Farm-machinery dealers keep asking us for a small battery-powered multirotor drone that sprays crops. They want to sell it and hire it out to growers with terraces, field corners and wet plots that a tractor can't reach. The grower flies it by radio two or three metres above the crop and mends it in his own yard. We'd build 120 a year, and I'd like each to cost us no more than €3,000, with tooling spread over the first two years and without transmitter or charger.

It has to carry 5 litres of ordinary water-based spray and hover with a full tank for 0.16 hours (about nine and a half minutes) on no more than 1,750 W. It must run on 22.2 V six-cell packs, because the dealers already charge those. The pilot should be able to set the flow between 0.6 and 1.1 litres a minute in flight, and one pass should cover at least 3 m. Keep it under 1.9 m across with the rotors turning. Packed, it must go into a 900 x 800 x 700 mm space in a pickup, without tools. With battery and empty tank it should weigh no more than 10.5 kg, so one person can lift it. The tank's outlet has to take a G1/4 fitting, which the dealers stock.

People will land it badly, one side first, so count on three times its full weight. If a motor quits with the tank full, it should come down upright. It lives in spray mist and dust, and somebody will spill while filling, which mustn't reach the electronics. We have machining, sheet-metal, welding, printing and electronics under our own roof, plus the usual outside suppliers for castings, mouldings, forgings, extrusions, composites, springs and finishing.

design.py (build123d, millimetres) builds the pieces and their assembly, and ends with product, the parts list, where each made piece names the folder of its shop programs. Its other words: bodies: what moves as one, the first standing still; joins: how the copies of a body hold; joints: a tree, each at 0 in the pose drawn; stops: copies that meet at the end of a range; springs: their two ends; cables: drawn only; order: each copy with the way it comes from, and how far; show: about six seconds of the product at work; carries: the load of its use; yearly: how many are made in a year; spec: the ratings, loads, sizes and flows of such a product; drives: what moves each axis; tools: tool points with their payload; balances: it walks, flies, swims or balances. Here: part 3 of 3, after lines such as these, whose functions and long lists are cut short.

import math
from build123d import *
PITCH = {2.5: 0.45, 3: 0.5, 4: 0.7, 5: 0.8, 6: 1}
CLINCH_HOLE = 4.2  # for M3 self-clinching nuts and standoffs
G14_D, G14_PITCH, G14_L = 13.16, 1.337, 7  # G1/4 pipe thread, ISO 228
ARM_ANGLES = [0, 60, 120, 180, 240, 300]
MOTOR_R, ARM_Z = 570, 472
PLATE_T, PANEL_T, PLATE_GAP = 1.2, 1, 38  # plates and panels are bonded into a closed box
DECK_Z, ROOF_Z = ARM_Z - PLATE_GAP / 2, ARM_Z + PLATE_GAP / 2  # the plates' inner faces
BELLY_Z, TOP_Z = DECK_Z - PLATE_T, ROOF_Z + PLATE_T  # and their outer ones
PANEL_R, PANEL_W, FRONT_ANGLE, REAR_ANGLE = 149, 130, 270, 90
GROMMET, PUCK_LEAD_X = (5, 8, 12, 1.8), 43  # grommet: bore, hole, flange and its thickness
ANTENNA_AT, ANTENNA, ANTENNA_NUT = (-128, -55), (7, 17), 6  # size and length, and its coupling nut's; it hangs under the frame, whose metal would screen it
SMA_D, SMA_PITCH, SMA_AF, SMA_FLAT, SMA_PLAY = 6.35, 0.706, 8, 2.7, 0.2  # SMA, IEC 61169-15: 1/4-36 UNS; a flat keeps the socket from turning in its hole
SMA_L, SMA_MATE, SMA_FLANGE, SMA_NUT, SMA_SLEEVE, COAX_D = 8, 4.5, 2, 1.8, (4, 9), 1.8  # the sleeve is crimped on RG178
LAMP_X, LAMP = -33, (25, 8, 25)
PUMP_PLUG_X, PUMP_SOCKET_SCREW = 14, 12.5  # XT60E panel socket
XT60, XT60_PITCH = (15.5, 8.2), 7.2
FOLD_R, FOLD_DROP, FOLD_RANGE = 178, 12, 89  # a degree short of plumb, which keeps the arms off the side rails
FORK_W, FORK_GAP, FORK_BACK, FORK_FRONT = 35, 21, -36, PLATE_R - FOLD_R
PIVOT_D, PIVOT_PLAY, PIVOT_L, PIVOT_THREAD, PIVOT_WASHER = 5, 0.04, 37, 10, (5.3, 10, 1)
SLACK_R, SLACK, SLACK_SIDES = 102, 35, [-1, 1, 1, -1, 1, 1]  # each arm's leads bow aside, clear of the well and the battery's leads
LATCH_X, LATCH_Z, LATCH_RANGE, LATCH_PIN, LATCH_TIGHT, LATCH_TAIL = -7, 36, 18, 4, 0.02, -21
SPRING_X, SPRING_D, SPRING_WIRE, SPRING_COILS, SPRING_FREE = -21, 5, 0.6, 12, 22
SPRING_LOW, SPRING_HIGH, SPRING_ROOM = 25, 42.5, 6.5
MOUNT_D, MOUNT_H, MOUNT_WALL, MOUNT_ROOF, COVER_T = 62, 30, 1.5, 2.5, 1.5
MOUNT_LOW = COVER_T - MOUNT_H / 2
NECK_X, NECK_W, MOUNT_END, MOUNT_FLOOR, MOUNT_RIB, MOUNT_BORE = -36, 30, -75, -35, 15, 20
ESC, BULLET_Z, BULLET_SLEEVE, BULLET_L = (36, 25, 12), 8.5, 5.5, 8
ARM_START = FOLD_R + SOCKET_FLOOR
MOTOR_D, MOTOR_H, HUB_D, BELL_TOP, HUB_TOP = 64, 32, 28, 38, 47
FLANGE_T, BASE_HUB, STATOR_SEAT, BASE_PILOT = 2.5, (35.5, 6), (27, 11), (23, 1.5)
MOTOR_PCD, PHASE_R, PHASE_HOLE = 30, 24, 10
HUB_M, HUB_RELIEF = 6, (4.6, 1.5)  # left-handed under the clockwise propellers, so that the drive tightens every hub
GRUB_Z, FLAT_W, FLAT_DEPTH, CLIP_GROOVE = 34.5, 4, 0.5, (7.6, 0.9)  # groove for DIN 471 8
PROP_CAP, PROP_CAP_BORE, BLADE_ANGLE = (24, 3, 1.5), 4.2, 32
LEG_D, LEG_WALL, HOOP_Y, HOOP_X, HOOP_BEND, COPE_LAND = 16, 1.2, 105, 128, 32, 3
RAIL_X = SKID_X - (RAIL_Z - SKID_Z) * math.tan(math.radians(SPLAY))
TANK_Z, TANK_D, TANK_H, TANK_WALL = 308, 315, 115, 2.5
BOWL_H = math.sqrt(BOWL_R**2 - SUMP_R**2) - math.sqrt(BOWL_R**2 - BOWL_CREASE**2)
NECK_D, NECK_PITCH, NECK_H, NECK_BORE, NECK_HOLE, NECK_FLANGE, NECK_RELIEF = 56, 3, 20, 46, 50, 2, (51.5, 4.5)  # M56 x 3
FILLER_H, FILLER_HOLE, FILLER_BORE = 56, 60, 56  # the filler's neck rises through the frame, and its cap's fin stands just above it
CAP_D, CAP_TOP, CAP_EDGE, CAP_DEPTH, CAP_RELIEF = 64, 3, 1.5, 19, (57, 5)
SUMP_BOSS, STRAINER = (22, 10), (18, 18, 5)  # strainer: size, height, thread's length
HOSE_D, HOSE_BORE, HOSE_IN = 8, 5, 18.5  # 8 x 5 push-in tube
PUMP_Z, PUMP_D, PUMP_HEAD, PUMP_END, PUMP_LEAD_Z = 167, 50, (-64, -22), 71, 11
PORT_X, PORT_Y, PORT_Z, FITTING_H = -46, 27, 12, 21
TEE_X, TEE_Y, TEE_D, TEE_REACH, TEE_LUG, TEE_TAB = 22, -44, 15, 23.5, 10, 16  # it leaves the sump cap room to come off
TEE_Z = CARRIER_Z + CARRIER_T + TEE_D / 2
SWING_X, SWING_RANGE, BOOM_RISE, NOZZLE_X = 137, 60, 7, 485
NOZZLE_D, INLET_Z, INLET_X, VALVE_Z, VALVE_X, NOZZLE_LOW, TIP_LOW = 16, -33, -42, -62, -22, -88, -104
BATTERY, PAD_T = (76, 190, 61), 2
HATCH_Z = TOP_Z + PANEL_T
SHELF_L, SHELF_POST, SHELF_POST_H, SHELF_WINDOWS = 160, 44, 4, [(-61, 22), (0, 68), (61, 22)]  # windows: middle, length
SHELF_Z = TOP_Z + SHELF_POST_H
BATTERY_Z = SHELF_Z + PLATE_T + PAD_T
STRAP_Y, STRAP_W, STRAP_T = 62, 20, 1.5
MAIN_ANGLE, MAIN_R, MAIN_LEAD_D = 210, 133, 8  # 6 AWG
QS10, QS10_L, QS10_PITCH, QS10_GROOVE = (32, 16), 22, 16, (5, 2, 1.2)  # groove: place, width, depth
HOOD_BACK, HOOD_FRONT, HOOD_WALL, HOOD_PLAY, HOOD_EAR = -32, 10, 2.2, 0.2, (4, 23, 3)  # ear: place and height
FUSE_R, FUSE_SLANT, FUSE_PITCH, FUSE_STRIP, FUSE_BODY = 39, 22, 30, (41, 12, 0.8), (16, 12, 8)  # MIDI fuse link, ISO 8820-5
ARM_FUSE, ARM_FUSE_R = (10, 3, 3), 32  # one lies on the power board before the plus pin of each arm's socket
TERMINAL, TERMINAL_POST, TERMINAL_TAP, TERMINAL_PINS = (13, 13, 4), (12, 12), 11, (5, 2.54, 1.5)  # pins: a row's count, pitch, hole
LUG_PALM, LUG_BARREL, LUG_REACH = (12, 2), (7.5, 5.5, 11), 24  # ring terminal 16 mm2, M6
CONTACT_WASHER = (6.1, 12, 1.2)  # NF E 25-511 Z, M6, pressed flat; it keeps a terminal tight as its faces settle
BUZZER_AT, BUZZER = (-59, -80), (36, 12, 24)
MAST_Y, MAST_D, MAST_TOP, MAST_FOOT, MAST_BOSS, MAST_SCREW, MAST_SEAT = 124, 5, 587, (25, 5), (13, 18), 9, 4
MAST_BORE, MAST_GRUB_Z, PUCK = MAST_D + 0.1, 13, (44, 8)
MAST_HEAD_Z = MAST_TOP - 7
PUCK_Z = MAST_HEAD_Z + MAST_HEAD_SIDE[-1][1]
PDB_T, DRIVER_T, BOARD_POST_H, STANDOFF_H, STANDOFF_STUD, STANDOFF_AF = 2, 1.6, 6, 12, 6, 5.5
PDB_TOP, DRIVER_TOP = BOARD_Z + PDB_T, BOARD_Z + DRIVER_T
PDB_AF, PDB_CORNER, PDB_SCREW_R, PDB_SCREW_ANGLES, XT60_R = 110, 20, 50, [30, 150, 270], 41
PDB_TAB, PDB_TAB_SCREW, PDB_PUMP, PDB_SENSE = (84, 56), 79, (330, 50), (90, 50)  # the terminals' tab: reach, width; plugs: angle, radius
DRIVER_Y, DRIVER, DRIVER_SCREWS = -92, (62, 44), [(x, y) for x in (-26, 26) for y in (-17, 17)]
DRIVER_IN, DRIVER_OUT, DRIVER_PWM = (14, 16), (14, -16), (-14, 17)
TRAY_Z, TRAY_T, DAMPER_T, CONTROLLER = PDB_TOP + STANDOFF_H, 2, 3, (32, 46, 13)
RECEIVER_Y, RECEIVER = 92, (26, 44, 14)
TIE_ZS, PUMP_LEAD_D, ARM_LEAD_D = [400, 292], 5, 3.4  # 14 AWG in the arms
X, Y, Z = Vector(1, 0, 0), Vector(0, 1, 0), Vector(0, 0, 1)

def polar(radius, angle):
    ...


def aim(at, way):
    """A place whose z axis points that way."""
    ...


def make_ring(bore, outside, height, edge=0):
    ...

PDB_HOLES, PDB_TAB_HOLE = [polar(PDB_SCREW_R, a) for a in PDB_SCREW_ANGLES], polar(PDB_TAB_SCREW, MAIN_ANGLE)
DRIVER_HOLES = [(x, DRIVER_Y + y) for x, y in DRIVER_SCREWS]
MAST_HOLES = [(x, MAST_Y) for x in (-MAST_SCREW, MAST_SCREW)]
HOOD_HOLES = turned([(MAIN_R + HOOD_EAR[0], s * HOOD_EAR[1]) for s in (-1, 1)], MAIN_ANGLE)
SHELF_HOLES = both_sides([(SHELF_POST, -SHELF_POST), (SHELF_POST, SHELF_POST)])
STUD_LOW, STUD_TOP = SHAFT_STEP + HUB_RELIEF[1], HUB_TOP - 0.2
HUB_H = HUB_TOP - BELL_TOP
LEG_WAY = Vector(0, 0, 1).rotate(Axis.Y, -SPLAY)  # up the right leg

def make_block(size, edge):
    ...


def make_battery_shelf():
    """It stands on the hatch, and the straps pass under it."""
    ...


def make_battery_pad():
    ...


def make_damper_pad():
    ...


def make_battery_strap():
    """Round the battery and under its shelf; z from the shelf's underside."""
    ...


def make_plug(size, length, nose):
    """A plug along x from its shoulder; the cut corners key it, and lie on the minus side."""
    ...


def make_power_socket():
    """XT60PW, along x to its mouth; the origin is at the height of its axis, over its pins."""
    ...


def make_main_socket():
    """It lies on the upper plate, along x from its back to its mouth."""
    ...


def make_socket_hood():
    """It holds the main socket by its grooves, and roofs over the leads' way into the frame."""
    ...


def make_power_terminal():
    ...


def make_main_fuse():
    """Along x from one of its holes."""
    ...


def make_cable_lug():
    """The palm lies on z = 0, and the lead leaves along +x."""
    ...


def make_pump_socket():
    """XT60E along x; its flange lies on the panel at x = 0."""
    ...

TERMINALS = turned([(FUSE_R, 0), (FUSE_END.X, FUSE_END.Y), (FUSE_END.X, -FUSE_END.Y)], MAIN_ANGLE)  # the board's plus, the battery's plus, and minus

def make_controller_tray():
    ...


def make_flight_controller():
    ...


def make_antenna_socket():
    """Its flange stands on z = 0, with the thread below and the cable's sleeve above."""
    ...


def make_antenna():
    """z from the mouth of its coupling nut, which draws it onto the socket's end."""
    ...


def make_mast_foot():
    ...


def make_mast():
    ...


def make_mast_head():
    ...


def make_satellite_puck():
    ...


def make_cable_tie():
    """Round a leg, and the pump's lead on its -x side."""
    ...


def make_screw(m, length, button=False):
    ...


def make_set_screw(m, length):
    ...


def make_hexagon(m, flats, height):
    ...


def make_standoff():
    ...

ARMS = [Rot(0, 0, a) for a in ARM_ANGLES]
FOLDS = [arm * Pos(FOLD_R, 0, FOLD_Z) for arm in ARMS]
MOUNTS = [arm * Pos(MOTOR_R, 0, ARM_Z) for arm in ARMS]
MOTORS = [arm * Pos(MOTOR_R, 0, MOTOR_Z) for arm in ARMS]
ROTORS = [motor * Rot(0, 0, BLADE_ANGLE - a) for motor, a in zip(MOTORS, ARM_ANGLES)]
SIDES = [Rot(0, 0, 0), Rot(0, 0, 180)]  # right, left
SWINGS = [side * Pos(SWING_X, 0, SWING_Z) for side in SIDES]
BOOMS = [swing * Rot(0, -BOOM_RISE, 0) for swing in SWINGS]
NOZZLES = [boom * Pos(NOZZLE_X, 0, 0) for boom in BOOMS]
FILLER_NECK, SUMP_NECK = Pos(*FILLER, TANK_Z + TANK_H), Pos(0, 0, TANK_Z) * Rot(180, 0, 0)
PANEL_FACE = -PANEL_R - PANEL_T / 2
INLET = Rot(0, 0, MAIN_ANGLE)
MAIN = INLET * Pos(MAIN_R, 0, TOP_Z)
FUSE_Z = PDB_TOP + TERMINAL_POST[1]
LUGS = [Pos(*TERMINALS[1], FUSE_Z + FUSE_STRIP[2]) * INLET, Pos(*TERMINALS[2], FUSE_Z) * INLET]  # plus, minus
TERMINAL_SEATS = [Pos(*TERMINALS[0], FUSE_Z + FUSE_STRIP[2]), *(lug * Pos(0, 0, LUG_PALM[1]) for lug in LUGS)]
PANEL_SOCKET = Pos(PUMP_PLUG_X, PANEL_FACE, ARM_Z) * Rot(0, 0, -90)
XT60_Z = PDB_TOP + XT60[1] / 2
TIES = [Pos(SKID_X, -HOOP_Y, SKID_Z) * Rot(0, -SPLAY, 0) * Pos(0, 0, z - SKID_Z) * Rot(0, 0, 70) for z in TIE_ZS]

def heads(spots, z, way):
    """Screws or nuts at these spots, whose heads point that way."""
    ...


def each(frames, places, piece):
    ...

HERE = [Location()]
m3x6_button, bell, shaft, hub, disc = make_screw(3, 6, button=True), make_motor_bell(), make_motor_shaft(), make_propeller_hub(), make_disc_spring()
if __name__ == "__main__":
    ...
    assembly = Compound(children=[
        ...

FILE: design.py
        *each(HERE, heads([PDB_TAB_HOLE], PDB_TOP, Z) + heads(DRIVER_HOLES, DRIVER_TOP, Z), m3x6_button),  # Board screw
        *each(HERE, heads(PDB_HOLES, PDB_TOP, Z), make_standoff()),  # Standoff

        *each(ARMS, [Pos(XT60_R, 0, XT60_Z)], make_power_socket()),  # Power socket
        *each(ARMS, [Pos(XT60_R + 15, 0, XT60_Z)], make_plug(XT60, 12, 7)),  # Power plug
        *each(ARMS, [Pos(ARM_FUSE_R, XT60_PITCH / 2, PDB_TOP)], make_block(ARM_FUSE, 0.3)),  # Arm fuse
        Pos(0, 0, TRAY_Z) * make_controller_tray(),  # Controller tray-1
        *each(HERE, heads(PDB_HOLES, TRAY_Z + TRAY_T, Z), m3x6_button),  # Tray screw
        Pos(0, 0, TRAY_Z + TRAY_T) * make_damper_pad(),  # Damper pad-1
        Pos(0, 0, TRAY_Z + TRAY_T + DAMPER_T) * make_flight_controller(),  # Flight controller-1
        Pos(0, RECEIVER_Y, DECK_Z) * make_block(RECEIVER, 2),  # Receiver-1
        Pos(*ANTENNA_AT, DECK_Z) * make_antenna_socket(),  # Antenna socket-1
        aim((*ANTENNA_AT, BELLY_Z), -Z) * make_hexagon(SMA_D, SMA_AF, SMA_NUT),  # Antenna nut-1
        aim((*ANTENNA_AT, DECK_Z - SMA_L + SMA_MATE), -Z) * make_antenna(),  # Antenna-1
        Pos(LAMP_X, PANEL_FACE - LAMP[1] / 2, ARM_Z - LAMP[2] / 2) * make_block(LAMP, 2),  # Status lamp-1
        PANEL_SOCKET * make_pump_socket(),  # Pump socket-1
        PANEL_SOCKET * Pos(8, 0, 0) * make_plug(XT60[::-1], 12, 7),  # Pump plug-1
        *each([PANEL_SOCKET], [aim((-PANEL_T, 0, z), -X) for z in (-PUMP_SOCKET_SCREW, PUMP_SOCKET_SCREW)], make_screw(2.5, 4, button=True)),  # Panel screw
        *each(heads(TERMINALS, PDB_TOP, Z), [INLET], make_power_terminal()),  # Power terminal
        Pos(*TERMINALS[0], FUSE_Z) * Rot(0, 0, MAIN_ANGLE + FUSE_SLANT) * make_main_fuse(),  # Main fuse-1
        *each(LUGS, HERE, make_cable_lug()),  # Cable lug
        *each(TERMINAL_SEATS, HERE, make_ring(*CONTACT_WASHER)),  # Terminal washer
        *each(TERMINAL_SEATS, [Pos(0, 0, CONTACT_WASHER[2])], make_screw(6, 12, button=True)),  # Terminal screw
        MAIN * make_main_socket(),  # Main socket-1
        MAIN * make_socket_hood(),  # Socket hood-1
        *each(HERE, heads(HOOD_HOLES, TOP_Z + HOOD_EAR[2], Z), make_screw(3, 8, button=True)),  # Hood screw
        *each(HERE, heads(MAST_HOLES, ROOF_Z, -Z), m3x6_button),  # Roof screw
        MAIN * Pos(QS10_L, 0, QS10[1] / 2) * make_plug(QS10, QS10_L, 12),  # Battery plug-1
        *each(HERE, heads(SHELF_HOLES, TOP_Z, Z), make_ring(3, CLINCH_HOLE, SHELF_POST_H)),  # Shelf post
        Pos(0, 0, SHELF_Z) * make_battery_shelf(),  # Battery shelf-1
        *each(HERE, heads(SHELF_HOLES, SHELF_Z + PLATE_T, Z), make_screw(3, 5, button=True)),  # Shelf screw
        Pos(0, 0, SHELF_Z + PLATE_T) * make_battery_pad(),  # Battery pad-1
        Pos(0, 0, BATTERY_Z) * make_block(BATTERY, 5),  # Battery-1
        *each(HERE, [Pos(0, y, SHELF_Z) for y in (-STRAP_Y, STRAP_Y)], make_battery_strap()),  # Battery strap
        Pos(*BUZZER_AT, HATCH_Z) * make_block(BUZZER, 2),  # Voltage alarm-1
        Pos(0, MAST_Y, TOP_Z) * make_mast_foot(),  # Mast foot-1
        Pos(0, MAST_Y, TOP_Z + MAST_SEAT) * make_mast(),  # Mast-1
        aim((0, MAST_Y + MAST_D / 2 - FLAT_DEPTH + 4, TOP_Z + MAST_GRUB_Z), Y) * make_set_screw(3, 4),  # Mast screw-1
        Pos(0, MAST_Y, MAST_HEAD_Z) * make_mast_head(),  # Mast head-1
        Pos(0, MAST_Y, PUCK_Z) * make_satellite_puck(),  # Satellite puck-1
        *each(TIES, HERE, make_cable_tie()),  # Cable tie
    ])


# ================================================================ The product
def spot(place, *point):
    return [round(v, 3) for v in (place * Pos(*point)).position]


def toward(place, *way):
    return [round(v, 5) for v in (place * Pos(*way)).position - place.position]


def some(name, count, k=0):
    """The k-th run of count copies."""
    return [f"{name}-{k * count + i + 1}" for i in range(count)]


def made(folder, material, finish, **more):
    return {"folder": folder, "material": material, "finish": finish, **more}


def unit(name, material, finish, grams, **more):
    return {"bought": name, "material": material, "finish": finish, "grams": grams, **more}


def thread(male, d, pitch, start, end):
    return {"male": male, "d": d, "pitch": pitch, "from": list(start), "to": list(end)}


def neck_thread(height):
    return [thread(True, NECK_D, NECK_PITCH, (0, 0, height), (0, 0, height - NECK_H + NECK_FLANGE + NECK_RELIEF[1]))]


def put(copies, way, travel, **more):
    return {"put": [copies] if isinstance(copies, str) else copies, "from": list(way), "travel": travel, **more}


def put_by(copy, *moves):
    return {"put": [copy], "path": [[round(v, 3) for v in move] for move in moves]}


ALLOY, HARD_ALLOY, STEEL, PIN_STEEL = "aluminium 6061-T6", "aluminium 7075-T6", "stainless steel 303", "stainless steel 420"
LAMINATE = "phenolic laminate"
SHEET = "aluminium 6061-T6"
TUBING = "aluminium 6061-T6"
RED, BLACK, CARBON = "#b5202c anodised", "#17181a anodised", "#191a1c plastic"
YELLOW, ORANGE, GREEN, PLUG, HOSE = "#d9a02c plastic", "#d5801c plastic", "#17785a plastic", "#e2b83a plastic", "#e6e9ee plastic"
MOTOR_KIT = "frameless outrunner motor 5612, 12 slots, 14 poles, N42SH magnets, 0.2 mm laminations, 300 KV, 22.2 V, 40 A"
PUMP = "diaphragm pump with DC motor 24 V 30 W, 7 A stalled, 2.5 l/min, 4 bar, with check valves, pressure switch and thermal cut-out"
NOZZLE = "nozzle holder with 8 mm push-in inlet and 0.5 bar drip valve"
DISC_SPRING = unit("disc spring DIN 2093 A, 10 x 5.2 x 0.5, 325 N, stainless", "stainless spring steel", "stainless steel", 0.22, flexible=True)
STUD, HUB_THREAD = thread(True, HUB_M, PITCH[HUB_M], (0, 0, STUD_TOP), (0, 0, STUD_LOW)), thread(False, HUB_M, PITCH[HUB_M], (0, 0, 0), (0, 0, HUB_H))
stainless = lambda name: {"bought": name, "finish": "stainless steel"}
blackened = lambda name: {"bought": name, "finish": "blackened steel"}

pieces = {
    "Lower plate": made("lower_plate", SHEET, BLACK),
    "Upper plate": made("upper_plate", SHEET, BLACK),
    "Front panel": made("front_panel", SHEET, BLACK),
    "Rear panel": made("rear_panel", SHEET, BLACK),
    "Side panel": made("side_panel", SHEET, BLACK),
    "Hatch": made("hatch", SHEET, BLACK),
    "Battery shelf": made("battery_shelf", SHEET, BLACK),
    "Filler well": made("filler_well", "PA12", "black plastic"),
    "Socket hood": made("socket_hood", "PA12", "black plastic"),
    "Controller tray": made("controller_tray", LAMINATE, CARBON),
    "Spacer": made("spacer", ALLOY, BLACK),
    "Arm fork": made("arm_fork", ALLOY, BLACK),
    "Arm socket": made("arm_socket", ALLOY, RED),
    "Arm latch": made("arm_latch", ALLOY, RED),
    "Pivot pin": made("pivot_pin", PIN_STEEL, "stainless steel", threads=[thread(True, PIVOT_D, PITCH[PIVOT_D], (0, 0, -PIVOT_L), (0, 0, PIVOT_THREAD - PIVOT_L))]),
    "Latch spring": made("latch_spring", "stainless steel 304", "stainless steel"),
    "Arm tube": made("arm_tube", TUBING, BLACK),
    "Motor mount": made("motor_mount", ALLOY, BLACK),
    "Mount cover": made("mount_cover", ALLOY, BLACK),
    "Motor base": made("motor_base", ALLOY, BLACK),
    "Black bell": made("motor_bell", ALLOY, BLACK),
    "Bright bell": made("motor_bell", ALLOY, "anodised aluminium"),
    "Left-hand shaft": made("left_hand_shaft", STEEL, "stainless steel", threads=[STUD]),
    "Motor shaft": made("motor_shaft", STEEL, "stainless steel", threads=[STUD]),
    "Black hub": made("left_hand_hub", HARD_ALLOY, BLACK, threads=[HUB_THREAD]),
    "Bright hub": made("right_hand_hub", HARD_ALLOY, "anodised aluminium", threads=[HUB_THREAD]),
    "Propeller cap": made("propeller_cap", ALLOY, BLACK),
    "Leg hoop": made("leg_hoop", ALLOY, "aluminium"),
    "Skid": made("skid", ALLOY, "aluminium"),
    "Side rail": made("side_rail", ALLOY, "aluminium"),
    "Foot sleeve": made("foot_sleeve", "foam", "#9c2030 rubber"),
    "Leg saddle": made("leg_saddle", ALLOY, BLACK),
    "Tank": made("tank", "HDPE", YELLOW),
    "Lug sleeve": made("lug_sleeve", ALLOY, "aluminium"),
    "Tank neck": made("tank_neck", "HDPE", YELLOW, threads=neck_thread(NECK_H)),
    "Filler neck": made("filler_neck", "HDPE", ORANGE, threads=neck_thread(FILLER_H)),
    "Filler cap": made("filler_cap", "PP", ORANGE, threads=[thread(False, NECK_D, NECK_PITCH, (0, 0, -CAP_DEPTH), (0, 0, -CAP_RELIEF[1]))]),
    "Sump cap": made("sump_cap", "PP", ORANGE, threads=[thread(False, NECK_D, NECK_PITCH, (0, 0, -CAP_DEPTH), (0, 0, -CAP_RELIEF[1]))]),
    "Cap gasket": made("cap_gasket", "rubber EPDM", "black rubber"),
    "Carrier plate": made("carrier_plate", ALLOY, BLACK),
    "Boom root": made("boom_root", ALLOY, RED),
    "Root cap": made("root_cap", ALLOY, RED),
    "Boom knuckle": made("boom_knuckle", ALLOY, BLACK),
    "Boom tube": made("boom_tube", TUBING, BLACK),
    "Nozzle clamp": made("nozzle_clamp", "PA12", "black plastic"),
    "Power board": made("power_board", "FR4", "green"),
    "Pump board": made("pump_board", "FR4", "green"),
    "Battery pad": made("battery_pad", "foam", "black rubber"),
    "Damper pad": made("damper_pad", "foam", "grey rubber"),
    "Mast foot": made("mast_foot", ALLOY, BLACK),
    "Mast": made("mast", HARD_ALLOY, "aluminium"),
    "Mast head": made("mast_head", ALLOY, BLACK),

    "Stator": unit(MOTOR_KIT, "silicon steel", "#3c6e4a paint", 62),
    "Winding": unit(MOTOR_KIT, "copper", "copper", 55),
    "Magnet ring": unit(MOTOR_KIT, "steel and magnets", "#17181a paint", 75),
    "Clockwise propeller": unit("carbon propeller 20 x 10 inch, clockwise", "carbon fibre", CARBON, 44),
    "Anticlockwise propeller": unit("carbon propeller 20 x 10 inch, anticlockwise", "carbon fibre", CARBON, 44),
    "Speed controller": unit("brushless speed controller 22.2 V 40 A, potted, with current limit and bullet sockets", "epoxy", "black plastic", 26),
    "Plus bullet": unit("bullet plug 4 mm with sleeve, 70 A", "brass, gold plated", "#a3262a plastic", 1.2),
    "Minus bullet": unit("bullet plug 3.5 mm with sleeve, 55 A", "brass, gold plated", "black plastic", 0.9),
    "Battery": unit("lithium polymer battery 6S 22.2 V 16 Ah 15C, with protection board, thermistor and balance lead", "cells in shrink wrap", "#1d3f94 plastic", 1900),
    "Battery strap": unit("hook-and-loop strap 20 x 400", "fabric", "black fabric", 7, flexible=True),
    "Flight controller": unit("multirotor flight controller 5 V 1.5 W, with gyroscopes, accelerometers and barometer", "ABS", "#d8621c plastic", 27),
    "Receiver": unit("radio receiver 2.4 GHz, 9 channels, 5 V 0.3 W", "ABS", "black plastic", 15),
    "Antenna socket": unit("SMA bulkhead socket 1/4-36, sealed, on a 250 mm RG178 lead with U.FL plug", "stainless steel 303", "stainless steel", 4,
                           threads=[thread(True, SMA_D, SMA_PITCH, (0, 0, 0), (0, 0, -SMA_L))]),
    "Antenna nut": unit("SMA panel nut 1/4-36, 8 across flats, serrated", "stainless steel 303", "blackened steel", 0.3, threads=[thread(False, SMA_D, SMA_PITCH, (0, 0, 0), (0, 0, SMA_NUT))]),
    "Antenna": unit("helical stub antenna 2.4 GHz, 17 mm, with SMA plug", "ASA", "black plastic", 2.5, threads=[thread(False, SMA_D, SMA_PITCH, (0, 0, 0), (0, 0, SMA_MATE))]),
    "Status lamp": unit("status LED module 5 V 0.5 W", "PC", "#dfe2e8 plastic", 9),
    "Voltage alarm": unit("low-voltage alarm for 6 cells, with buzzer", "ABS", "#dfe6ee plastic", 12),
    "Satellite puck": unit("satellite receiver and compass 5 V 0.4 W", "ABS", "#2c3030 plastic", 22),
    "Power socket": unit("XT60PW board socket, 60 A", "PA6", PLUG, 4),
    "Power plug": unit("XT60 plug, 60 A", "PA6", PLUG, 4),
    "Pump socket": unit("XT60E panel socket with M2.5 nuts, 60 A", "PA6", PLUG, 6, threads=[thread(False, 2.5, PITCH[2.5], (0, 0, z), (3, 0, z)) for z in (-PUMP_SOCKET_SCREW, PUMP_SOCKET_SCREW)]),
    "Pump plug": unit("XT60 plug, 60 A", "PA6", PLUG, 4),
    "Main socket": unit("QS10 anti-spark socket for 6 AWG, 200 A, 400 A peak", "PA6", "#d99a3c plastic", 24),
    "Battery plug": unit("QS10 anti-spark plug for 6 AWG, 200 A, 400 A peak", "PA6", "#d99a3c plastic", 26),
    "Power terminal": unit("solder-in power terminal M6, 13 x 13, 25 pins, 250 A", "brass, tinned", "tin", 12,
                           threads=[thread(False, 6, PITCH[6], (0, 0, TERMINAL_POST[1]), (0, 0, TERMINAL_POST[1] - TERMINAL_TAP))]),
    "Main fuse": unit("bolt-down MIDI fuse 32 V 175 A, M6", "copper, tinned", "tin", 4),
    "Arm fuse": unit("surface-mount brick fuse 40 A, 60 V DC, 10 x 3 x 3", "ceramic, tinned ends", "#e4e2da plastic", 0.3),
    "Cable lug": unit("ring terminal 16 mm2, M6, with heat-shrink sleeve", "copper, tinned", "tin", 4.9),
    "Pump body": unit(PUMP, "PP and steel", "#1d2324 plastic", 290, threads=[thread(False, G14_D, G14_PITCH, (PORT_X, s * PORT_Y, PORT_Z), (PORT_X, s * (PORT_Y - G14_L - 2), PORT_Z)) for s in (-1, 1)]),
    "Pump rotor": unit(PUMP, "steel and copper", "steel", 120),
    "Pump fitting": unit("push-in fitting G1/4, 8 mm tube, straight, 10 bar, with sealing ring", "acetal", "#46508c plastic", 7, threads=[thread(True, G14_D, G14_PITCH, (0, 0, 0), (0, 0, -G14_L))]),
    "Outlet elbow": unit("push-in elbow G1/4, 8 mm tube, long, swivelling, with sealing ring", "PP", "black plastic", 11, threads=[thread(True, G14_D, G14_PITCH, (0, 0, 0), (0, 0, G14_L))]),
    "Tee": unit("push-in tee, 8 mm tube, 10 bar", "acetal", "#25284f plastic", 12),
    "Relief valve": unit("two-way breather and relief valve for a 5 mm hole, 0.02 bar", "rubber EPDM", "black rubber", 0.4),
    "Socket cable bush": unit("nylon cable bush 13 x 22", "pa66", "black plastic", 1),
    "Mount cable bush": unit("nylon cable bush 20 x 8", "pa66", "black plastic", 0.6),
    "Motor cable bush": unit("nylon cable bush 10 x 5", "pa66", "black plastic", 0.2),
    "Grommet": unit("rubber grommet for an 8 mm hole, 8 x 5, 1 mm panel", "rubber EPDM", "black rubber", 0.48, flexible=True),
    "Blind grommet": unit("rubber grommet, blind, for an 8 mm hole, 8 x 5, 1 mm panel", "rubber EPDM", "black rubber", 0.5, flexible=True),  # its flanges pinch the thicker plate
    "Strainer": unit("screw-in suction strainer G1/4, 18 x 18, 20 mesh", "stainless steel 316", "stainless steel", 9, threads=[thread(True, G14_D, G14_PITCH, (0, 0, 0), (0, 0, -STRAINER[2]))]),
    "Suction hose": unit("polyurethane hose 8 x 5", "TPU", "clear", 9, flexible=True, tube=HOSE_D),
    "Pressure hose": unit("polyurethane hose 8 x 5", "TPU", HOSE, 7, flexible=True, tube=HOSE_D),
    "Pump bush": unit("rubber bush 14 x 8, bore 4.2", "rubber EPDM", "black rubber", 1.4),
    "Nozzle body": unit(NOZZLE, "acetal", "black plastic", 22, threads=[thread(True, 20, 1.5, (0, 0, NOZZLE_LOW), (0, 0, NOZZLE_LOW + 10)), thread(True, 24, 1.5, (VALVE_X, 0, VALVE_Z), (VALVE_X + 10, 0, VALVE_Z))]),
    "Drip valve": unit("drip valve cap M24 with diaphragm and spring, 0.5 bar", "acetal", "black plastic", 10, threads=[thread(False, 24, 1.5, (0, 0, -8), (0, 0, 0))]),
    "Tip screen": unit("tip strainer, 50 mesh, with EPDM seal", "rubber EPDM", "black rubber", 1),
    "Spray tip": unit("flat-fan tip 110-015, 0.6 l/min at 3 bar", "acetal", GREEN, 2),
    "Tip cap": unit("nozzle cap M20", "acetal", GREEN, 5, threads=[thread(False, 20, 1.5, (0, 0, 9), (0, 0, -1))]),
    "Root pin": unit("slotted spring pin ISO 8752 3 x 10, heavy duty", "stainless spring steel", "stainless steel", 0.35, flexible=True),
    "Key pin": unit("slotted spring pin ISO 8752 2 x 8, heavy duty", "stainless spring steel", "stainless steel", 0.12, flexible=True),
    "Pivot spring": DISC_SPRING,
    "Swing spring": DISC_SPRING,
    "Shaft circlip": unit("shaft circlip DIN 471 8 x 0.8, groove 7.6 x 0.9", "stainless spring steel", "stainless steel", 0.24, flexible=True),
    "Friction washer": unit("plastic washer M5, 5.3 x 15 x 1.2, wide, nylon", "pa66", "black plastic", 0.2),
    "Tank washer": unit("large washer ISO7093 M4, 12 x 1, stainless", "stainless steel 304", "stainless steel", 0.8),
    "Terminal washer": unit("conical toothed contact spring washer NF E 25-511 Z M6, 6.1 x 12 x 1.2, stainless", "stainless spring steel", "stainless steel", 0.8),
    "Standoff": unit("male-female hexagon standoff M3 x 12 + 6, 5.5 across flats, brass", "brass", "brass", 2.67,
                     threads=[thread(True, 3, PITCH[3], (0, 0, 0), (0, 0, -STANDOFF_STUD)), thread(False, 3, PITCH[3], (0, 0, STANDOFF_H), (0, 0, STANDOFF_H - STANDOFF_STUD))]),
    "Cable tie": unit("cable tie 2.5 x 100, nylon, 80 N", "pa66", "#b9bcc0 plastic", 0.3, flexible=True),
    "Bearing outer ring": {"bought": "BEARING 698"},
    "Bearing inner ring": {"bought": "BEARING 698"},
    "Pivot washer": {"bought": "NYLON M5"},
    "Latch pin": stainless("ISO2338 4x35"),
    "Clinch nut": stainless("CLINCH M3"),
    "Board post": stainless("STANDOFF M3x6"),
    "Shelf post": stainless("STANDOFF M3x4"),
    "Swing washer": stainless("ISO7089 M5"),
    "Lower screw": blackened("ISO4762 M3x8"),
    "Upper screw": blackened("ISO4762 M3x8"),
    "Pinch screw": blackened("ISO4762 M3x12"),
    "Locating screw": blackened("ISO7380 M2.5x4"),
    "Cover screw": blackened("ISO7380 M2.5x6"),
    "Motor screw": blackened("ISO4762 M3x8"),
    "Stop screw": blackened("ISO4026 M4x8"),
    "Grub screw": blackened("ISO4026 M3x10"),
    "Propeller screw": blackened("ISO7380 M3x16"),
    "Saddle screw": blackened("ISO4762 M3x10"),
    "Hatch screw": blackened("ISO7380 M3x8"),
    "Hood screw": blackened("ISO7380 M3x8"),
    "Shelf screw": blackened("ISO7380 M3x5"),
    "Board screw": blackened("ISO7380 M3x6"),
    "Tray screw": blackened("ISO7380 M3x6"),
    "Roof screw": blackened("ISO7380 M3x6"),
    "Panel screw": blackened("ISO7380 M2.5x4"),
    "Mast screw": blackened("ISO4026 M3x4"),
    "Tank bolt": stainless("ISO4762 M4x40"),
    "Rail bolt": stainless("ISO7380 M4x12"),
    "Pump bolt": stainless("ISO7380 M4x25"),
    "Tee bolt": stainless("ISO4762 M3x25"),
    "Root screw": stainless("ISO4762 M3x10"),
    "Swing bolt": stainless("ISO4762 M5x45"),
    "Clamp screw": stainless("ISO4762 M3x20"),
    "Terminal screw": stainless("ISO7380 M6x12"),
    "Pump nut": stainless("ISO10511 M4"),
    "Tee nut": stainless("ISO10511 M3"),
    "Swing nut": stainless("ISO7040 M5"),
    "Clamp nut": stainless("ISO10511 M3"),
    "Pivot nut": stainless("ISO7040 M5"),
}

bodies = {"frame": ["Lower plate-1"], "pump rotor": ["Pump rotor-1"], "filler cap": ["Filler cap-1", "Cap gasket-1", "Relief valve-1"]}
joints = [
    {"name": "pump", "type": "hinge", "on": "frame", "moves": "pump rotor", "at": [0, 0, PUMP_Z], "axis": [1, 0, 0]},
    {"name": "filler", "type": "screw", "on": "frame", "moves": "filler cap", "at": spot(FILLER_NECK, 0, 0, FILLER_H), "axis": [0, 0, 1], "pitch": NECK_PITCH, "range": [0, 1800], "comes_out": True},
]
drives = [{"joint": "pump", "by": ["Pump body-1", "Pump rotor-1"], "rated": 0.08, "peak": 0.45, "speed": 2700 * 6}]  # 0.064 N m an ampere and 3.1 ohm, on 22.2 V
# The undercarriage is TIG welded, and the necks are spin welded. Every screw without a lock nut, but those of the hatch and the terminals, is set with medium thread locker.
# The panels are bonded with epoxy, the well with sealant, and the bearings' inner rings with retaining compound under a weight that preloads them.
joins = [[hoop, other, "weld"] for hoop in some("Leg hoop", 2) for other in some("Skid", 2) + some("Side rail", 2)]
joins += [[f"Foot sleeve-{k + 1}", f"Skid-{k % 2 + 1}", "glue"] for k in range(4)]
joins += [[neck, "Tank-1", "weld"] for neck in ("Filler neck-1", "Tank neck-1")]
joins += [[wall, plate, "glue"] for wall in ["Front panel-1", "Rear panel-1", *some("Side panel", 4), "Filler well-1"] for plate in ("Lower plate-1", "Upper plate-1")]
joins += [[copy, sheet, "press"] for name, count, sheet in (("Board post", 8, "Lower plate-1"), ("Clinch nut", 6, "Upper plate-1"), ("Shelf post", 4, "Hatch-1")) for copy in some(name, count)]
joins += [[terminal, "Power board-1", "solder"] for terminal in some("Power terminal", 3)]
joins += [["Grommet-1", "Rear panel-1", "snap"], *([grommet, "Upper plate-1", "snap"] for grommet in some("Blind grommet", 8))]
joins += [[strap, "Battery-1", "tie"] for strap in some("Battery strap", 2)]
joins += [[tie, "Leg hoop-1", "tie"] for tie in some("Cable tie", 2)]
joins += [["Relief valve-1", "Filler cap-1", "snap"], ["Suction hose-1", "Outlet elbow-1", "press"], ["Suction hose-1", "Pump fitting-1", "press"],
          ["Pressure hose-1", "Pump fitting-2", "press"], ["Pressure hose-1", "Tee-1", "press"], ["Battery plug-1", "Main socket-1", "press"], ["Pump plug-1", "Pump socket-1", "press"],
          ["Battery pad-1", "Battery shelf-1", "glue"], ["Voltage alarm-1", "Hatch-1", "glue"], ["Receiver-1", "Lower plate-1", "glue"], ["Status lamp-1", "Front panel-1", "glue"],
          ["Damper pad-1", "Controller tray-1", "glue"], ["Flight controller-1", "Damper pad-1", "glue"], ["Mast head-1", "Mast-1", "glue"], ["Satellite puck-1", "Mast head-1", "glue"]]
stops, springs, arm_groups, arm_steps, boom_groups, boom_steps, across = [], [], [], [], [], [], []

for k, (angle, fold, motor, rotor) in enumerate(zip(ARM_ANGLES, FOLDS, MOTORS, ROTORS)):
    n, clockwise = k + 1, k % 2 == 0
    one = lambda name: f"{name}-{n}"
    handed = ("Black bell", "Left-hand shaft", "Black hub", "Clockwise propeller") if clockwise else ("Bright bell", "Motor shaft", "Bright hub", "Anticlockwise propeller")
    bell, shaft, hub, propeller = (f"{name}-{k // 2 + 1}" for name in handed)
    outer, inner, pinch, locate, washers, discs = (some(name, 2, k) for name in ("Bearing outer ring", "Bearing inner ring", "Pinch screw", "Locating screw", "Pivot washer", "Pivot spring"))
    bullets = [one("Plus bullet"), one("Minus bullet")]
    out, back, left, right = (toward(fold, *way) for way in (X, -X, Y, -Y))
    sense = -1 if clockwise else 1
    across.append(sense * (angle + 90 - BLADE_ANGLE) % 180)  # the blades lie across the arm before it folds; to pack all six, the propellers are spun off
    bodies[f"latch {n}"] = [one("Arm latch")]
    bodies[f"arm {n}"] = [*map(one, ("Arm socket", "Arm tube", "Motor mount", "Mount cover", "Speed controller", "Motor base", "Stator", "Winding")),
                          *map(one, ("Stop screw", "Socket cable bush", "Mount cable bush", "Motor cable bush")),
                          *outer, *pinch, *locate, *bullets, *some("Cover screw", 4, k), *some("Motor screw", 4, k)]
    bodies[f"rotor {n}"] = [bell, shaft, *map(one, ("Magnet ring", "Grub screw", "Shaft circlip")), *inner]
    bodies[f"propeller {n}"] = [hub, propeller, one("Propeller cap"), *some("Propeller screw", 2, k)]
    first = {f"latch {n}": LATCH_RANGE, f"rotor {n}": across[k], **({f"swing {k // 3 + 1}": SWING_RANGE} if k % 3 == 0 else {})}
    joints += [
        {"name": f"latch {n}", "type": "hinge", "on": "frame", "moves": f"latch {n}", "at": spot(fold, LATCH_X, 0, LATCH_Z), "axis": right, "range": [0, LATCH_RANGE]},
        {"name": f"fold {n}", "type": "hinge", "on": "frame", "moves": f"arm {n}", "at": spot(fold, 0, 0, 0), "axis": left, "range": [0, FOLD_RANGE], "after": first, "holds_by": [one("Arm latch"), one("Arm socket")]},
        {"name": f"rotor {n}", "type": "hinge", "on": f"arm {n}", "moves": f"rotor {n}", "at": spot(motor, 0, 0, STATOR_SEAT[1]), "axis": [0, 0, sense]},
        {"name": f"hub {n}", "type": "screw", "on": f"rotor {n}", "moves": f"propeller {n}", "at": spot(motor, 0, 0, BELL_TOP), "axis": [0, 0, 1], "pitch": sense * PITCH[HUB_M],
         "range": sorted([0, sense * 360 * HUB_H / PITCH[HUB_M]]), "comes_out": True},
    ]
    drives.append({"joint": f"rotor {n}", "by": [one("Stator"), one("Magnet ring")], "rated": 0.7, "peak": 1.27, "speed": 5200 * 6})  # 0.032 N m an ampere, at 22 and 40 A
    stops += [{"joint": f"fold {n}", "at": 0, "between": [one("Stop screw"), one("Arm fork")]}, {"joint": f"fold {n}", "at": FOLD_RANGE, "between": [one("Arm socket"), one("Arm fork")]},
              *({"joint": f"latch {n}", "at": end, "between": [one("Arm latch"), "Upper plate-1"]} for end in (0, LATCH_RANGE))]
    springs.append({"copy": one("Latch spring"), "from": ["frame", spot(fold, SPRING_X, 0, SPRING_LOW)], "to": [f"latch {n}", spot(fold, SPRING_X, 0, SPRING_HIGH)]})
    joins += [[one("Arm socket"), one("Arm tube"), "clamp"], [one("Motor mount"), one("Arm tube"), "clamp"], [one("Latch pin"), one("Arm fork"), "press"],
              [one("Speed controller"), one("Mount cover"), "glue"], [one("Stator"), one("Motor base"), "glue"], [one("Magnet ring"), bell, "glue"], [shaft, bell, "press"],
              [one("Socket cable bush"), one("Arm socket"), "glue"], [one("Mount cable bush"), one("Motor mount"), "glue"], [one("Motor cable bush"), one("Motor base"), "glue"],
              [one("Power socket"), "Power board-1", "solder"], [one("Arm fuse"), "Power board-1", "solder"], [one("Power plug"), one("Power socket"), "press"], *([bullet, one("Speed controller"), "press"] for bullet in bullets),
              [one("Key pin"), one("Arm fork"), "press"],
              *([ring, one("Motor base"), "press"] for ring in outer), *([ring, shaft, "glue"] for ring in inner)]
    arm_groups += [
        {"group": f"rotor {n}", "steps": [{"put": [bell]}, put(shaft, -Z, 32), put(one("Grub screw"), toward(rotor, *Y), 30), put(one("Magnet ring"), -Z, 35)]},
        {"group": f"motor {n}", "steps": [{"put": [one("Motor base")]}, put([outer[1], inner[1]], Z, 10), put([outer[0], inner[0]], -Z, 10),
                                          put(one("Motor cable bush"), Z, 30), put([one("Stator"), one("Winding")], Z, 25), put(f"@rotor {n}", Z, 35), put(one("Shaft circlip"), -Z, 5)]},
        {"group": f"cover {n}", "steps": [{"put": [one("Mount cover")]}, put(one("Speed controller"), Z, 10), put(bullets, back, 12)]},
        {"group": f"socket {n}", "steps": [{"put": [one("Arm socket")]}, put(one("Stop screw"), back, 12), put(one("Socket cable bush"), out, 60)]},
        # The arm's lead is drawn in from the socket's end, bullets first, before the cover is shut.
        {"group": f"arm {n}", "steps": [{"put": [one("Motor mount")]}, put(one("Mount cable bush"), back, 50), put(f"@motor {n}", Z, 10), put(some("Motor screw", 4, k), -Z, 45),
                                        put(one("Arm tube"), back, 45), put(f"@socket {n}", back, 40), put(locate, Z, 10), put(pinch, left, 25),
                                        put(f"@cover {n}", -Z, 25), put(some("Cover screw", 4, k), -Z, 15)]},
        {"group": f"pivot {n}", "steps": [{"put": [one("Pivot pin")]}, put(washers[0], left, 40)]},
        {"group": f"propeller {n}", "steps": [{"put": [hub]}, put(propeller, Z, 10), put(one("Propeller cap"), Z, 10), put(some("Propeller screw", 2, k), Z, 20)]},
    ]
    reach, below = Vector(out), toward(fold, *Vector(1, 0, -2).normalized())  # the far washer slides in past the fork's chin, and the pin traps it
    arm_steps += [put(one("Key pin"), right, 10), put(f"@arm {n}", out, 30), put(washers[1], below, 30), put(f"@pivot {n}", right, 48),
                  *(put(disc, left, 12) for disc in discs), put(one("Pivot nut"), left, 12),
                  put(one("Latch spring"), Z, 20), put(one("Arm latch"), Z, 20), put(one("Latch pin"), right, 40), put_by(one("Power plug"), reach * 8, Z * 10, reach * -17, Z * 40)]

for k, (swing, boom) in enumerate(zip(SWINGS, BOOMS)):
    n = k + 1
    one = lambda name: f"{name}-{n}"
    washers, discs, screws, nuts = (some(name, 2, k) for name in ("Friction washer", "Swing spring", "Clamp screw", "Clamp nut"))
    bodies[f"boom {n}"] = [*map(one, ("Boom knuckle", "Boom tube", "Nozzle clamp", "Nozzle body", "Drip valve", "Tip screen", "Spray tip", "Tip cap")), *screws, *nuts]
    joints.append({"name": f"swing {n}", "type": "hinge", "on": "frame", "moves": f"boom {n}", "at": spot(swing, 0, 0, 0), "axis": [0, 0, 1 - 2 * k], "range": [-SWING_RANGE, SWING_RANGE],
                   "holds_by": [washers[0], one("Boom knuckle")]})
    stops += [{"joint": f"swing {n}", "at": end, "between": [one("Boom knuckle"), one("Boom root")]} for end in (-SWING_RANGE, SWING_RANGE)]
    joins += [[one("Boom tube"), one("Boom knuckle"), "glue"], [one("Nozzle clamp"), one("Boom tube"), "clamp"], [one("Root pin"), one("Boom root"), "press"]]
    out, back, left, right, down = (toward(boom, *way) for way in (X, -X, Y, -Y, -Z))
    boom_groups += [
        {"group": f"nozzle {n}", "steps": [{"put": [one("Nozzle body")]}, put(one("Drip valve"), back, 30), put(one("Tip screen"), down, 20), put(one("Spray tip"), down, 10), put(one("Tip cap"), down, 30)]},
        {"group": f"boom {n}", "steps": [{"put": [one("Boom knuckle")]}, put(one("Boom tube"), out, 35), put(one("Nozzle clamp"), out, 35),
                                         put(f"@nozzle {n}", down, 20), put(nuts, left, 15), put(screws, right, 35)]},
        {"group": f"swing bolt {n}", "steps": [{"put": [one("Swing bolt")]}, *(put(copy, Z, 48) for copy in (*discs[::-1], one("Swing washer"), one("Root cap"), washers[1]))]},
    ]
    boom_steps += [put(one("Boom root"), -Z, 10), put(some("Root screw", 2, k), Z, 15), put(one("Root pin"), -Z, 12), put(washers[0], -Z, 15), put(f"@boom {n}", toward(swing, *X), 30),
                   put(f"@swing bolt {n}", -Z, 50), put(one("Swing nut"), Z, 12)]

order = [
    *arm_groups, *boom_groups,
    {"group": "undercarriage", "steps": [{"put": ["Leg hoop-1"]}, put(some("Side rail", 2), Y, 15), put("Leg hoop-2", Y, 15), put("Skid-1", -LEG_WAY, 20), put("Skid-2", toward(SIDES[1], *-LEG_WAY), 20),
                                         put(some("Foot sleeve", 2, 0), -Y, 90), put(some("Foot sleeve", 2, 1), Y, 90)]},
    {"group": "power board", "steps": [{"put": ["Power board-1"]}, put(some("Arm fuse", 6) + some("Power socket", 6) + some("Power terminal", 3), Z, 10)]},
    {"group": "front panel", "steps": [{"put": ["Front panel-1"]}, put("Pump socket-1", -Y, 15), put(some("Panel screw", 2), Y, 10), put("Status lamp-1", -Y, 10)]},
    {"group": "rear panel", "steps": [{"put": ["Rear panel-1"]}, put("Grommet-1", Y, 8)]},
    {"group": "roof", "steps": [{"put": ["Upper plate-1"]}, put(some("Clinch nut", 6), -Z, 10), put("Mast foot-1", Z, 10), put(some("Roof screw", 2), -Z, 10)]},
    {"group": "inlet", "steps": [{"put": ["Socket hood-1"]}, put("Main socket-1", -Z, 20)]},
    {"group": "hatch", "steps": [{"put": ["Hatch-1"]}, put(some("Shelf post", 4), -Z, 10), put("Battery shelf-1", Z, 10), put(some("Shelf screw", 4), Z, 10), put(["Battery pad-1", "Voltage alarm-1"], Z, 10)]},
    *({"group": f"tank bolt {n}", "steps": [{"put": [f"Tank bolt-{n}"]}, put(f"Tank washer-{n}", Z, 45)]} for n in range(1, 5)),
    *({"group": f"terminal screw {n}", "steps": [{"put": [f"Terminal screw-{n}"]}, put(f"Terminal washer-{n}", -Z, 15)]} for n in range(1, 4)),
    {"group": "sump", "steps": [{"put": ["Sump cap-1"]}, put("Cap gasket-2", Z, 20), put("Strainer-1", Z, 25), put("Outlet elbow-1", -Z, 12)]},
    {"group": "filler", "steps": [{"put": ["Filler cap-1"]}, put("Cap gasket-1", -Z, 20), put("Relief valve-1", Z, 10)]},
    {"group": "tank", "steps": [{"put": ["Tank-1"]}, put("Filler neck-1", Z, 10), put("Tank neck-1", -Z, 10), put(some("Lug sleeve", 4), Z, 35)]},
    {"group": "pump", "steps": [{"put": ["Pump body-1", "Pump rotor-1"]}, put("Pump fitting-1", Y, 12), put("Pump fitting-2", -Y, 12)]},
    {"group": "carrier", "steps": [{"put": ["Carrier plate-1"]}, put("Tee-1", Z, 10), put("Tee bolt-1", Z, 25), put("Tee nut-1", -Z, 10), put(some("Pump bush", 4), -Z, 10), put("@pump", -Z, 10),
                                   put(some("Pump bolt", 4), -Z, 60), put(some("Pump nut", 4), Z, 12), put("Pressure hose-1", -Y, 25)]},
    {"put": ["Lower plate-1"]},
    put(some("Board post", 8), -Z, 10), put("Antenna socket-1", Z, 12), put("Antenna nut-1", -Z, 10), put(some("Arm fork", 6) + some("Spacer", 4), Z, 10), put(some("Lower screw", 28), -Z, 12),
    put("@power board", Z, 10), put("Pump board-1", Z, 10), put(some("Board screw", 5) + some("Standoff", 3), Z, 10), put("Main fuse-1", Z, 10), put("@terminal screw 1", Z, 15),
    put("Controller tray-1", Z, 10), put(some("Tray screw", 3), Z, 10), put("Damper pad-1", Z, 10), put(["Flight controller-1", "Receiver-1"], Z, 10),
    put("@undercarriage", -Z, 20), put(some("Leg saddle", 4), -Z, 20), put(some("Saddle screw", 8), Z, 45),
    put([*some("Side panel", 4), "Filler well-1"], Z, 45), put("@front panel", Z, 45), put("@rear panel", Z, 45), put("@roof", Z, 15), put(some("Upper screw", 24), Z, 12),
    # The leads are bolted on and plugged in through the open hatch.
    put("@inlet", Z, 10), put(some("Hood screw", 2), Z, 25), *(put_by(lug, Z * 8, Vector(toward(INLET, -22, 0, 0)), Z * 30) for lug in some("Cable lug", 2)), *(put(f"@terminal screw {n}", Z, 25) for n in (2, 3)),
    *arm_steps,
    put("@hatch", Z, 15), put(some("Hatch screw", 8), Z, 12), put(some("Blind grommet", 8), Z, 8),

    put("Antenna-1", -Z, 10), put("@tank", -Z, 480), *(put(f"@tank bolt {n}", -Z, 100) for n in range(1, 5)), put("@filler", Z, 35),
    put("@carrier", -Z, 240), put(some("Rail bolt", 4), -Z, 25), put_by("@sump", Z * -18, Y * 90), put("Suction hose-1", Y, 45),
    *boom_steps,
    put("Pump plug-1", -Y, 12), {"put": some("Cable tie", 2), "in_place": "tied"},
    put("Mast-1", Z, 20), put("Mast screw-1", Y, 10), put("Mast head-1", Z, 12), put("Satellite puck-1", Z, 10),
    put("Battery-1", Z, 20), {"put": some("Battery strap", 2), "in_place": "threaded"},
    *(put(f"@propeller {n}", Z, 25) for n in range(1, 7)), put("Battery plug-1", toward(MAIN, *X), 15),
]

# Supply rails
#   22.2 V: battery, 240 A; QS10 (200 A, 400 A peak), 6 AWG leads and the 175 A main fuse to the power board (250 A); 80 A in hover, and 240 A for
#           the seconds of full thrust, which leave the fuse whole. Pulling the QS10 cuts every drive.
#   22.2 V: power board, a 40 A fuse, an XT60, a 14 AWG pair and two bullets to each speed controller, which limits itself to 40 A; three 14 AWG phase leads on to its stator.
#   5 V:    regulator on the power board, 1 A; to the flight controller, which feeds receiver, satellite puck and status lamp.
#   22.2 V: power board, a 10 A fuse and an 18 AWG pair to the pump board, whose transistor chops the pump's return; 1.3 A running, 7 A at the start;
#           out through the front panel's XT60 and down a leg. The red lead is on pin 1 of each of the three JST VH plugs.
# Signals: flight controller to each speed controller (throttle) and to the pump board (flow); the power board's voltage divider, receiver and puck to the
#   flight controller; the antenna's socket by coaxial lead to the receiver; the battery's balance lead to the voltage alarm.
# The motors have no brakes or encoders, and coast down, so no hub is shaken loose.
# The two tips give 0.5 l/min where the drip valves open, and 1.3 l/min at 3.5 bar; the pump's speed sets the flow between.
RED_WIRE, BLACK_WIRE, GREY_WIRE, WORLD = "#a3262a rubber", "black rubber", "#a9abae rubber", Location()
PORT_LEVEL = TRAY_Z + TRAY_T + DAMPER_T + 7


def via(body, place, point, way):
    return [body, spot(place, *point), toward(place, *Vector(way).normalized())]


def cable(d, finish, *through):
    return {"d": d, "finish": finish, "through": list(through)}


fixed = lambda point, way, place=WORLD: via("frame", place, point, way)
cables = []
for k, (arm, mount) in enumerate(zip(ARMS, MOUNTS)):
    moving = lambda point, way, place=arm: via(f"arm {k + 1}", place, point, way)
    run = lambda y, z, end: [fixed((FOLD_R + FORK_BACK - 6, y, ARM_Z + z), X, arm), moving((FOLD_R, y, ARM_Z + z), X), moving((ARM_START + 30, y, ARM_Z + z), X),
                             moving((MOUNT_FLOOR, *end[1:]), X, mount), moving(end, X, mount)]
    bow = lambda y, z: fixed((SLACK_R, SLACK * SLACK_SIDES[k] + y, ARM_Z + z), X, arm)  # it straightens as the arm folds
    for s, colour in ((1, RED_WIRE), (-1, BLACK_WIRE)):
        bullet = (-ESC[0] / 2 - BULLET_L, XT60_PITCH / 2 * s, MOUNT_LOW + BULLET_Z)
        cables.append(cable(ARM_LEAD_D, colour, fixed((XT60_R + 27, XT60_PITCH / 2 * s, XT60_Z), X, arm), bow(2.5 * s, 2.5 * s - 1), *run(2 * s, -1.5, bullet)))
    side = 1 if k in (0, 1, 5) else -1
    port = (side * (CONTROLLER[0] / 2 - 1.5), polar(11, ARM_ANGLES[k])[1], PORT_LEVEL)
    cables.append(cable(1.6, GREY_WIRE, fixed(port, side * X), fixed((70, 0, PORT_LEVEL), X, arm), bow(0, 4), *run(0, 2.5, (-ESC[0] / 2, 0, -2.4))))
    for phase, colour in enumerate((RED_WIRE, BLACK_WIRE, "#d8b828 rubber")):
        x, y = polar(2, 120 * phase)
        cables.append(cable(ARM_LEAD_D, colour, moving((PHASE_R - 13 + x, 2.5 * y, MOUNT_LOW + ESC[2]), (1, 0, 0.3), mount), moving((PHASE_R + x, y, MOUNT_H / 2 - MOUNT_ROOF), Z, mount),
                            moving((PHASE_R + x, y, MOUNT_H / 2 + STATOR_SEAT[1] - 3), Z, mount)))

for s, colour, lug in zip((1, -1), (RED_WIRE, BLACK_WIRE), LUGS):
    y, z, back = s * QS10_PITCH / 2, QS10[1] / 2, 2 * QS10_L
    cables += [
        cable(MAIN_LEAD_D, colour, fixed((0, y, z), -X, MAIN), fixed((-21, y + 1.6 * s, z - 12), (-1, 0.15 * s, -1.8), MAIN), fixed((LUG_REACH, 0, LUG_BARREL[0] / 2), -X, lug)),
        cable(MAIN_LEAD_D, colour, fixed((-22 + 5 * s, -BATTERY[1] / 2, BATTERY_Z + 33), -Y), fixed((-54, -126 - 5 * s, BATTERY_Z + 33), -X), fixed((back, y + 43, z + 28), X, MAIN),
              fixed((back + 26, y + 21.5, z + 14), (0, -43, -28), MAIN), fixed((back, y, z), -X, MAIN)),
        cable(2.2, colour, fixed((PDB_PUMP[1], 2 * s, PDB_TOP), Z, Rot(0, 0, PDB_PUMP[0])), fixed((28 - 2 * s, -46, ROOF_Z - 3), (-0.6, -1, 0)), fixed((DRIVER_IN[0] - 2 * s, DRIVER_Y + DRIVER_IN[1], DRIVER_TOP), -Z)),
        cable(2.2, colour, fixed((DRIVER_OUT[0] - 2 * s, DRIVER_Y + DRIVER_OUT[1], DRIVER_TOP), Z), fixed((-9, 0, XT60_PITCH / 2 * s), X, PANEL_SOCKET)),
    ]

FRONT_PORT, REAR_PORT, TIE_LEAD = -CONTROLLER[1] / 2, CONTROLLER[1] / 2, (-(LEG_D + PUMP_LEAD_D) / 2 - 0.2, 0, 1)
cables += [
    *(cable(2.5, "white rubber", fixed((-31, -BATTERY[1] / 2, z), -Y), fixed((-44, -108, z), -X), fixed((-57, BUZZER_AT[1] - BUZZER[1] / 2, z), Y)) for z in (BATTERY_Z + 9, BATTERY_Z + 12)),
    cable(4, GREY_WIRE, fixed((PUCK[0] / 2, 0, 2.5), X, Pos(0, MAST_Y, PUCK_Z) * Rot(0, 0, 35)), fixed((46, 160, 560), (0.2, 0.2, -1)), fixed((48, 169, TOP_Z), -Z),
          fixed((PUCK_LEAD_X, PANEL_R + 3, ARM_Z), -Y), fixed((PUCK_LEAD_X, PANEL_R - 5, ARM_Z), -Y), fixed((40, 100, PORT_LEVEL), (-0.2, -1, 0)), fixed((9, REAR_PORT, PORT_LEVEL), -Y)),
    cable(COAX_D, BLACK_WIRE, fixed((-RECEIVER[0] / 2, RECEIVER_Y, DECK_Z + 5), -X), fixed((-95, 60, DECK_Z + 5), (-0.6, -0.8, 0)), fixed((-120, -5, DECK_Z + 5), (-0.1, -1, 0)),  # the antenna's lead
          fixed((-126, -43, DECK_Z + 21), (-0.15, -1, 0)), fixed((*ANTENNA_AT, DECK_Z + SMA_SLEEVE[1]), -Z)),
    cable(2.5, BLACK_WIRE, fixed((0, RECEIVER_Y - 14, DECK_Z + RECEIVER[2]), Z), fixed((0, RECEIVER_Y - 32, PORT_LEVEL + 2), -Y), fixed((0, REAR_PORT, PORT_LEVEL), -Y)),
    cable(2.5, BLACK_WIRE, fixed((*polar(PDB_SENSE[1], PDB_SENSE[0]), PDB_TOP), Z), fixed((-9, REAR_PORT, PORT_LEVEL), -Y)),
    cable(2.5, BLACK_WIRE, fixed((-9, FRONT_PORT, PORT_LEVEL), -Y), fixed((-26, -90, PORT_LEVEL), (-0.3, -1, -0.1)), fixed((LAMP_X, PANEL_FACE, ARM_Z), -Y)),
    cable(2, GREY_WIRE, fixed((0, FRONT_PORT, PORT_LEVEL), -Y), fixed((-10, -56, PORT_LEVEL), (-0.2, -1, 0)), fixed((DRIVER_PWM[0], DRIVER_Y + DRIVER_PWM[1], DRIVER_TOP), -Z)),
    cable(PUMP_LEAD_D, BLACK_WIRE, fixed((20, 0, 0), X, PANEL_SOCKET), fixed((31, -191, 457), (0.8, 0.1, -0.75)), fixed((46, -164, 440), (0.4, 1, -0.2)), fixed((72, -130, 436), (1, 0.3, 0)), fixed((116, -127, 428), (1, 0.3, -0.6)), fixed(TIE_LEAD, -Z, TIES[0]), fixed(TIE_LEAD, -Z, TIES[1]),
          fixed((147, -102, 256), (0, 0.7, -0.7)), fixed((150, -64, 226), (0, 0.7, -0.7)), fixed((126, -44, 190), (-0.6, 0.5, -0.5)), fixed((PUMP_END, 0, PUMP_Z + PUMP_LEAD_Z), -X)),
]
for k, (s, nozzle) in enumerate(zip((1, -1), NOZZLES)):  # the hoses to the nozzles
    moving = lambda point, way, place=WORLD: via(f"boom {k + 1}", place, point, way)
    cables.append(cable(HOSE_D, HOSE, fixed((TEE_X + s * (TEE_REACH - HOSE_IN), TEE_Y, TEE_Z), s * X), fixed((TEE_X + s * (TEE_REACH + 16), TEE_Y, TEE_Z), s * X), fixed((s * (SWING_X - 15), -22, TEE_Z + 7), (s, 0.25, 0.1)),
                        moving((s * (RAIL_X + 30), -15, TEE_Z + 5), (s, 0, -0.2)), moving((s * 300, -16, 207), (s, 0, -0.12)), moving((s * 410, -6, 200), s * X),
                        moving((INLET_X - 16, 0, INLET_Z), X, nozzle), moving((INLET_X + HOSE_IN, 0, INLET_Z), X, nozzle)))

product = {
    "name": "Six-rotor crop sprayer, 5 litres",
    "yearly": 120,
    "balances": True,
    "pieces": pieces,
    "bodies": bodies,
    "joins": joins,
    "joints": joints,
    "drives": drives,
    "stops": stops,
    "springs": springs,
    "cables": cables,
    "order": order,
    "tools": [{"on": "Tank-1", "at": [0, 0, TANK_Z + BOWL_H], "payload_kg": 5}],
    "carries": [{"on": ["Tank-1"], "newtons": 50}],
    "show": [
        {"move": {**{f"rotor {k + 1}": 1440 + turn for k, turn in enumerate(across)}, "pump": 1800}, "seconds": 2.6, "steady": True},
        {"move": {"swing 2": SWING_RANGE, **{f"latch {n}": LATCH_RANGE for n in range(1, 7)}}, "seconds": 0.5},
        {"move": {f"fold {n}": FOLD_RANGE for n in (2, 4, 6)}, "seconds": 0.7},
        {"move": {f"fold {n}": 0 for n in (2, 4, 6)}, "seconds": 0.6},
        {"move": {"swing 1": SWING_RANGE, "swing 2": 0}, "seconds": 0.4},
        {"move": {f"fold {n}": FOLD_RANGE for n in (1, 3, 5)}, "seconds": 0.7},
        {"move": {f"fold {n}": 0 for n in (1, 3, 5)}, "seconds": 0.6},
        {"move": {"swing 1": 0, **{f"latch {n}": 0 for n in range(1, 7)}}, "seconds": 0.4},
    ],
    "spec": {
        "grams": 8400,
        "volts": 22.2,
        "watts": 1750,  # hovering with a full tank
        "run_hours": 0.16,
        "mates": [["Sump cap-1", "G1/4"]],
        "loads": [{"on": f"Motor mount-{k + 1}", "newtons": 45, "way": [0, 0, 1], "at": spot(motor, 0, 0, 0)} for k, motor in enumerate(MOTORS[:2])]  # a rotor's full thrust
        + [{"in": "Tank-1", "bar": 0.02}],  # the tank is vented and bears only the depth of its liquid
        "flows": [
            {"of": "water", "bar": 0, "in": [0, 0, TANK_Z + 10], "out": [PORT_X, PORT_Y - 3, PUMP_Z + PORT_Z], "bore": 4},
            {"of": "water", "bar": 4, "in": [PORT_X, 3 - PORT_Y, PUMP_Z + PORT_Z], "out": [TEE_X + 5, TEE_Y, TEE_Z], "bore": 4},
            *({"of": "water", "bar": 4, "in": spot(nozzle, INLET_X + HOSE_IN + 1, 0, INLET_Z), "out": spot(nozzle, 0, 0, TIP_LOW + 3), "bore": 1} for nozzle in NOZZLES),
        ],
    },
}
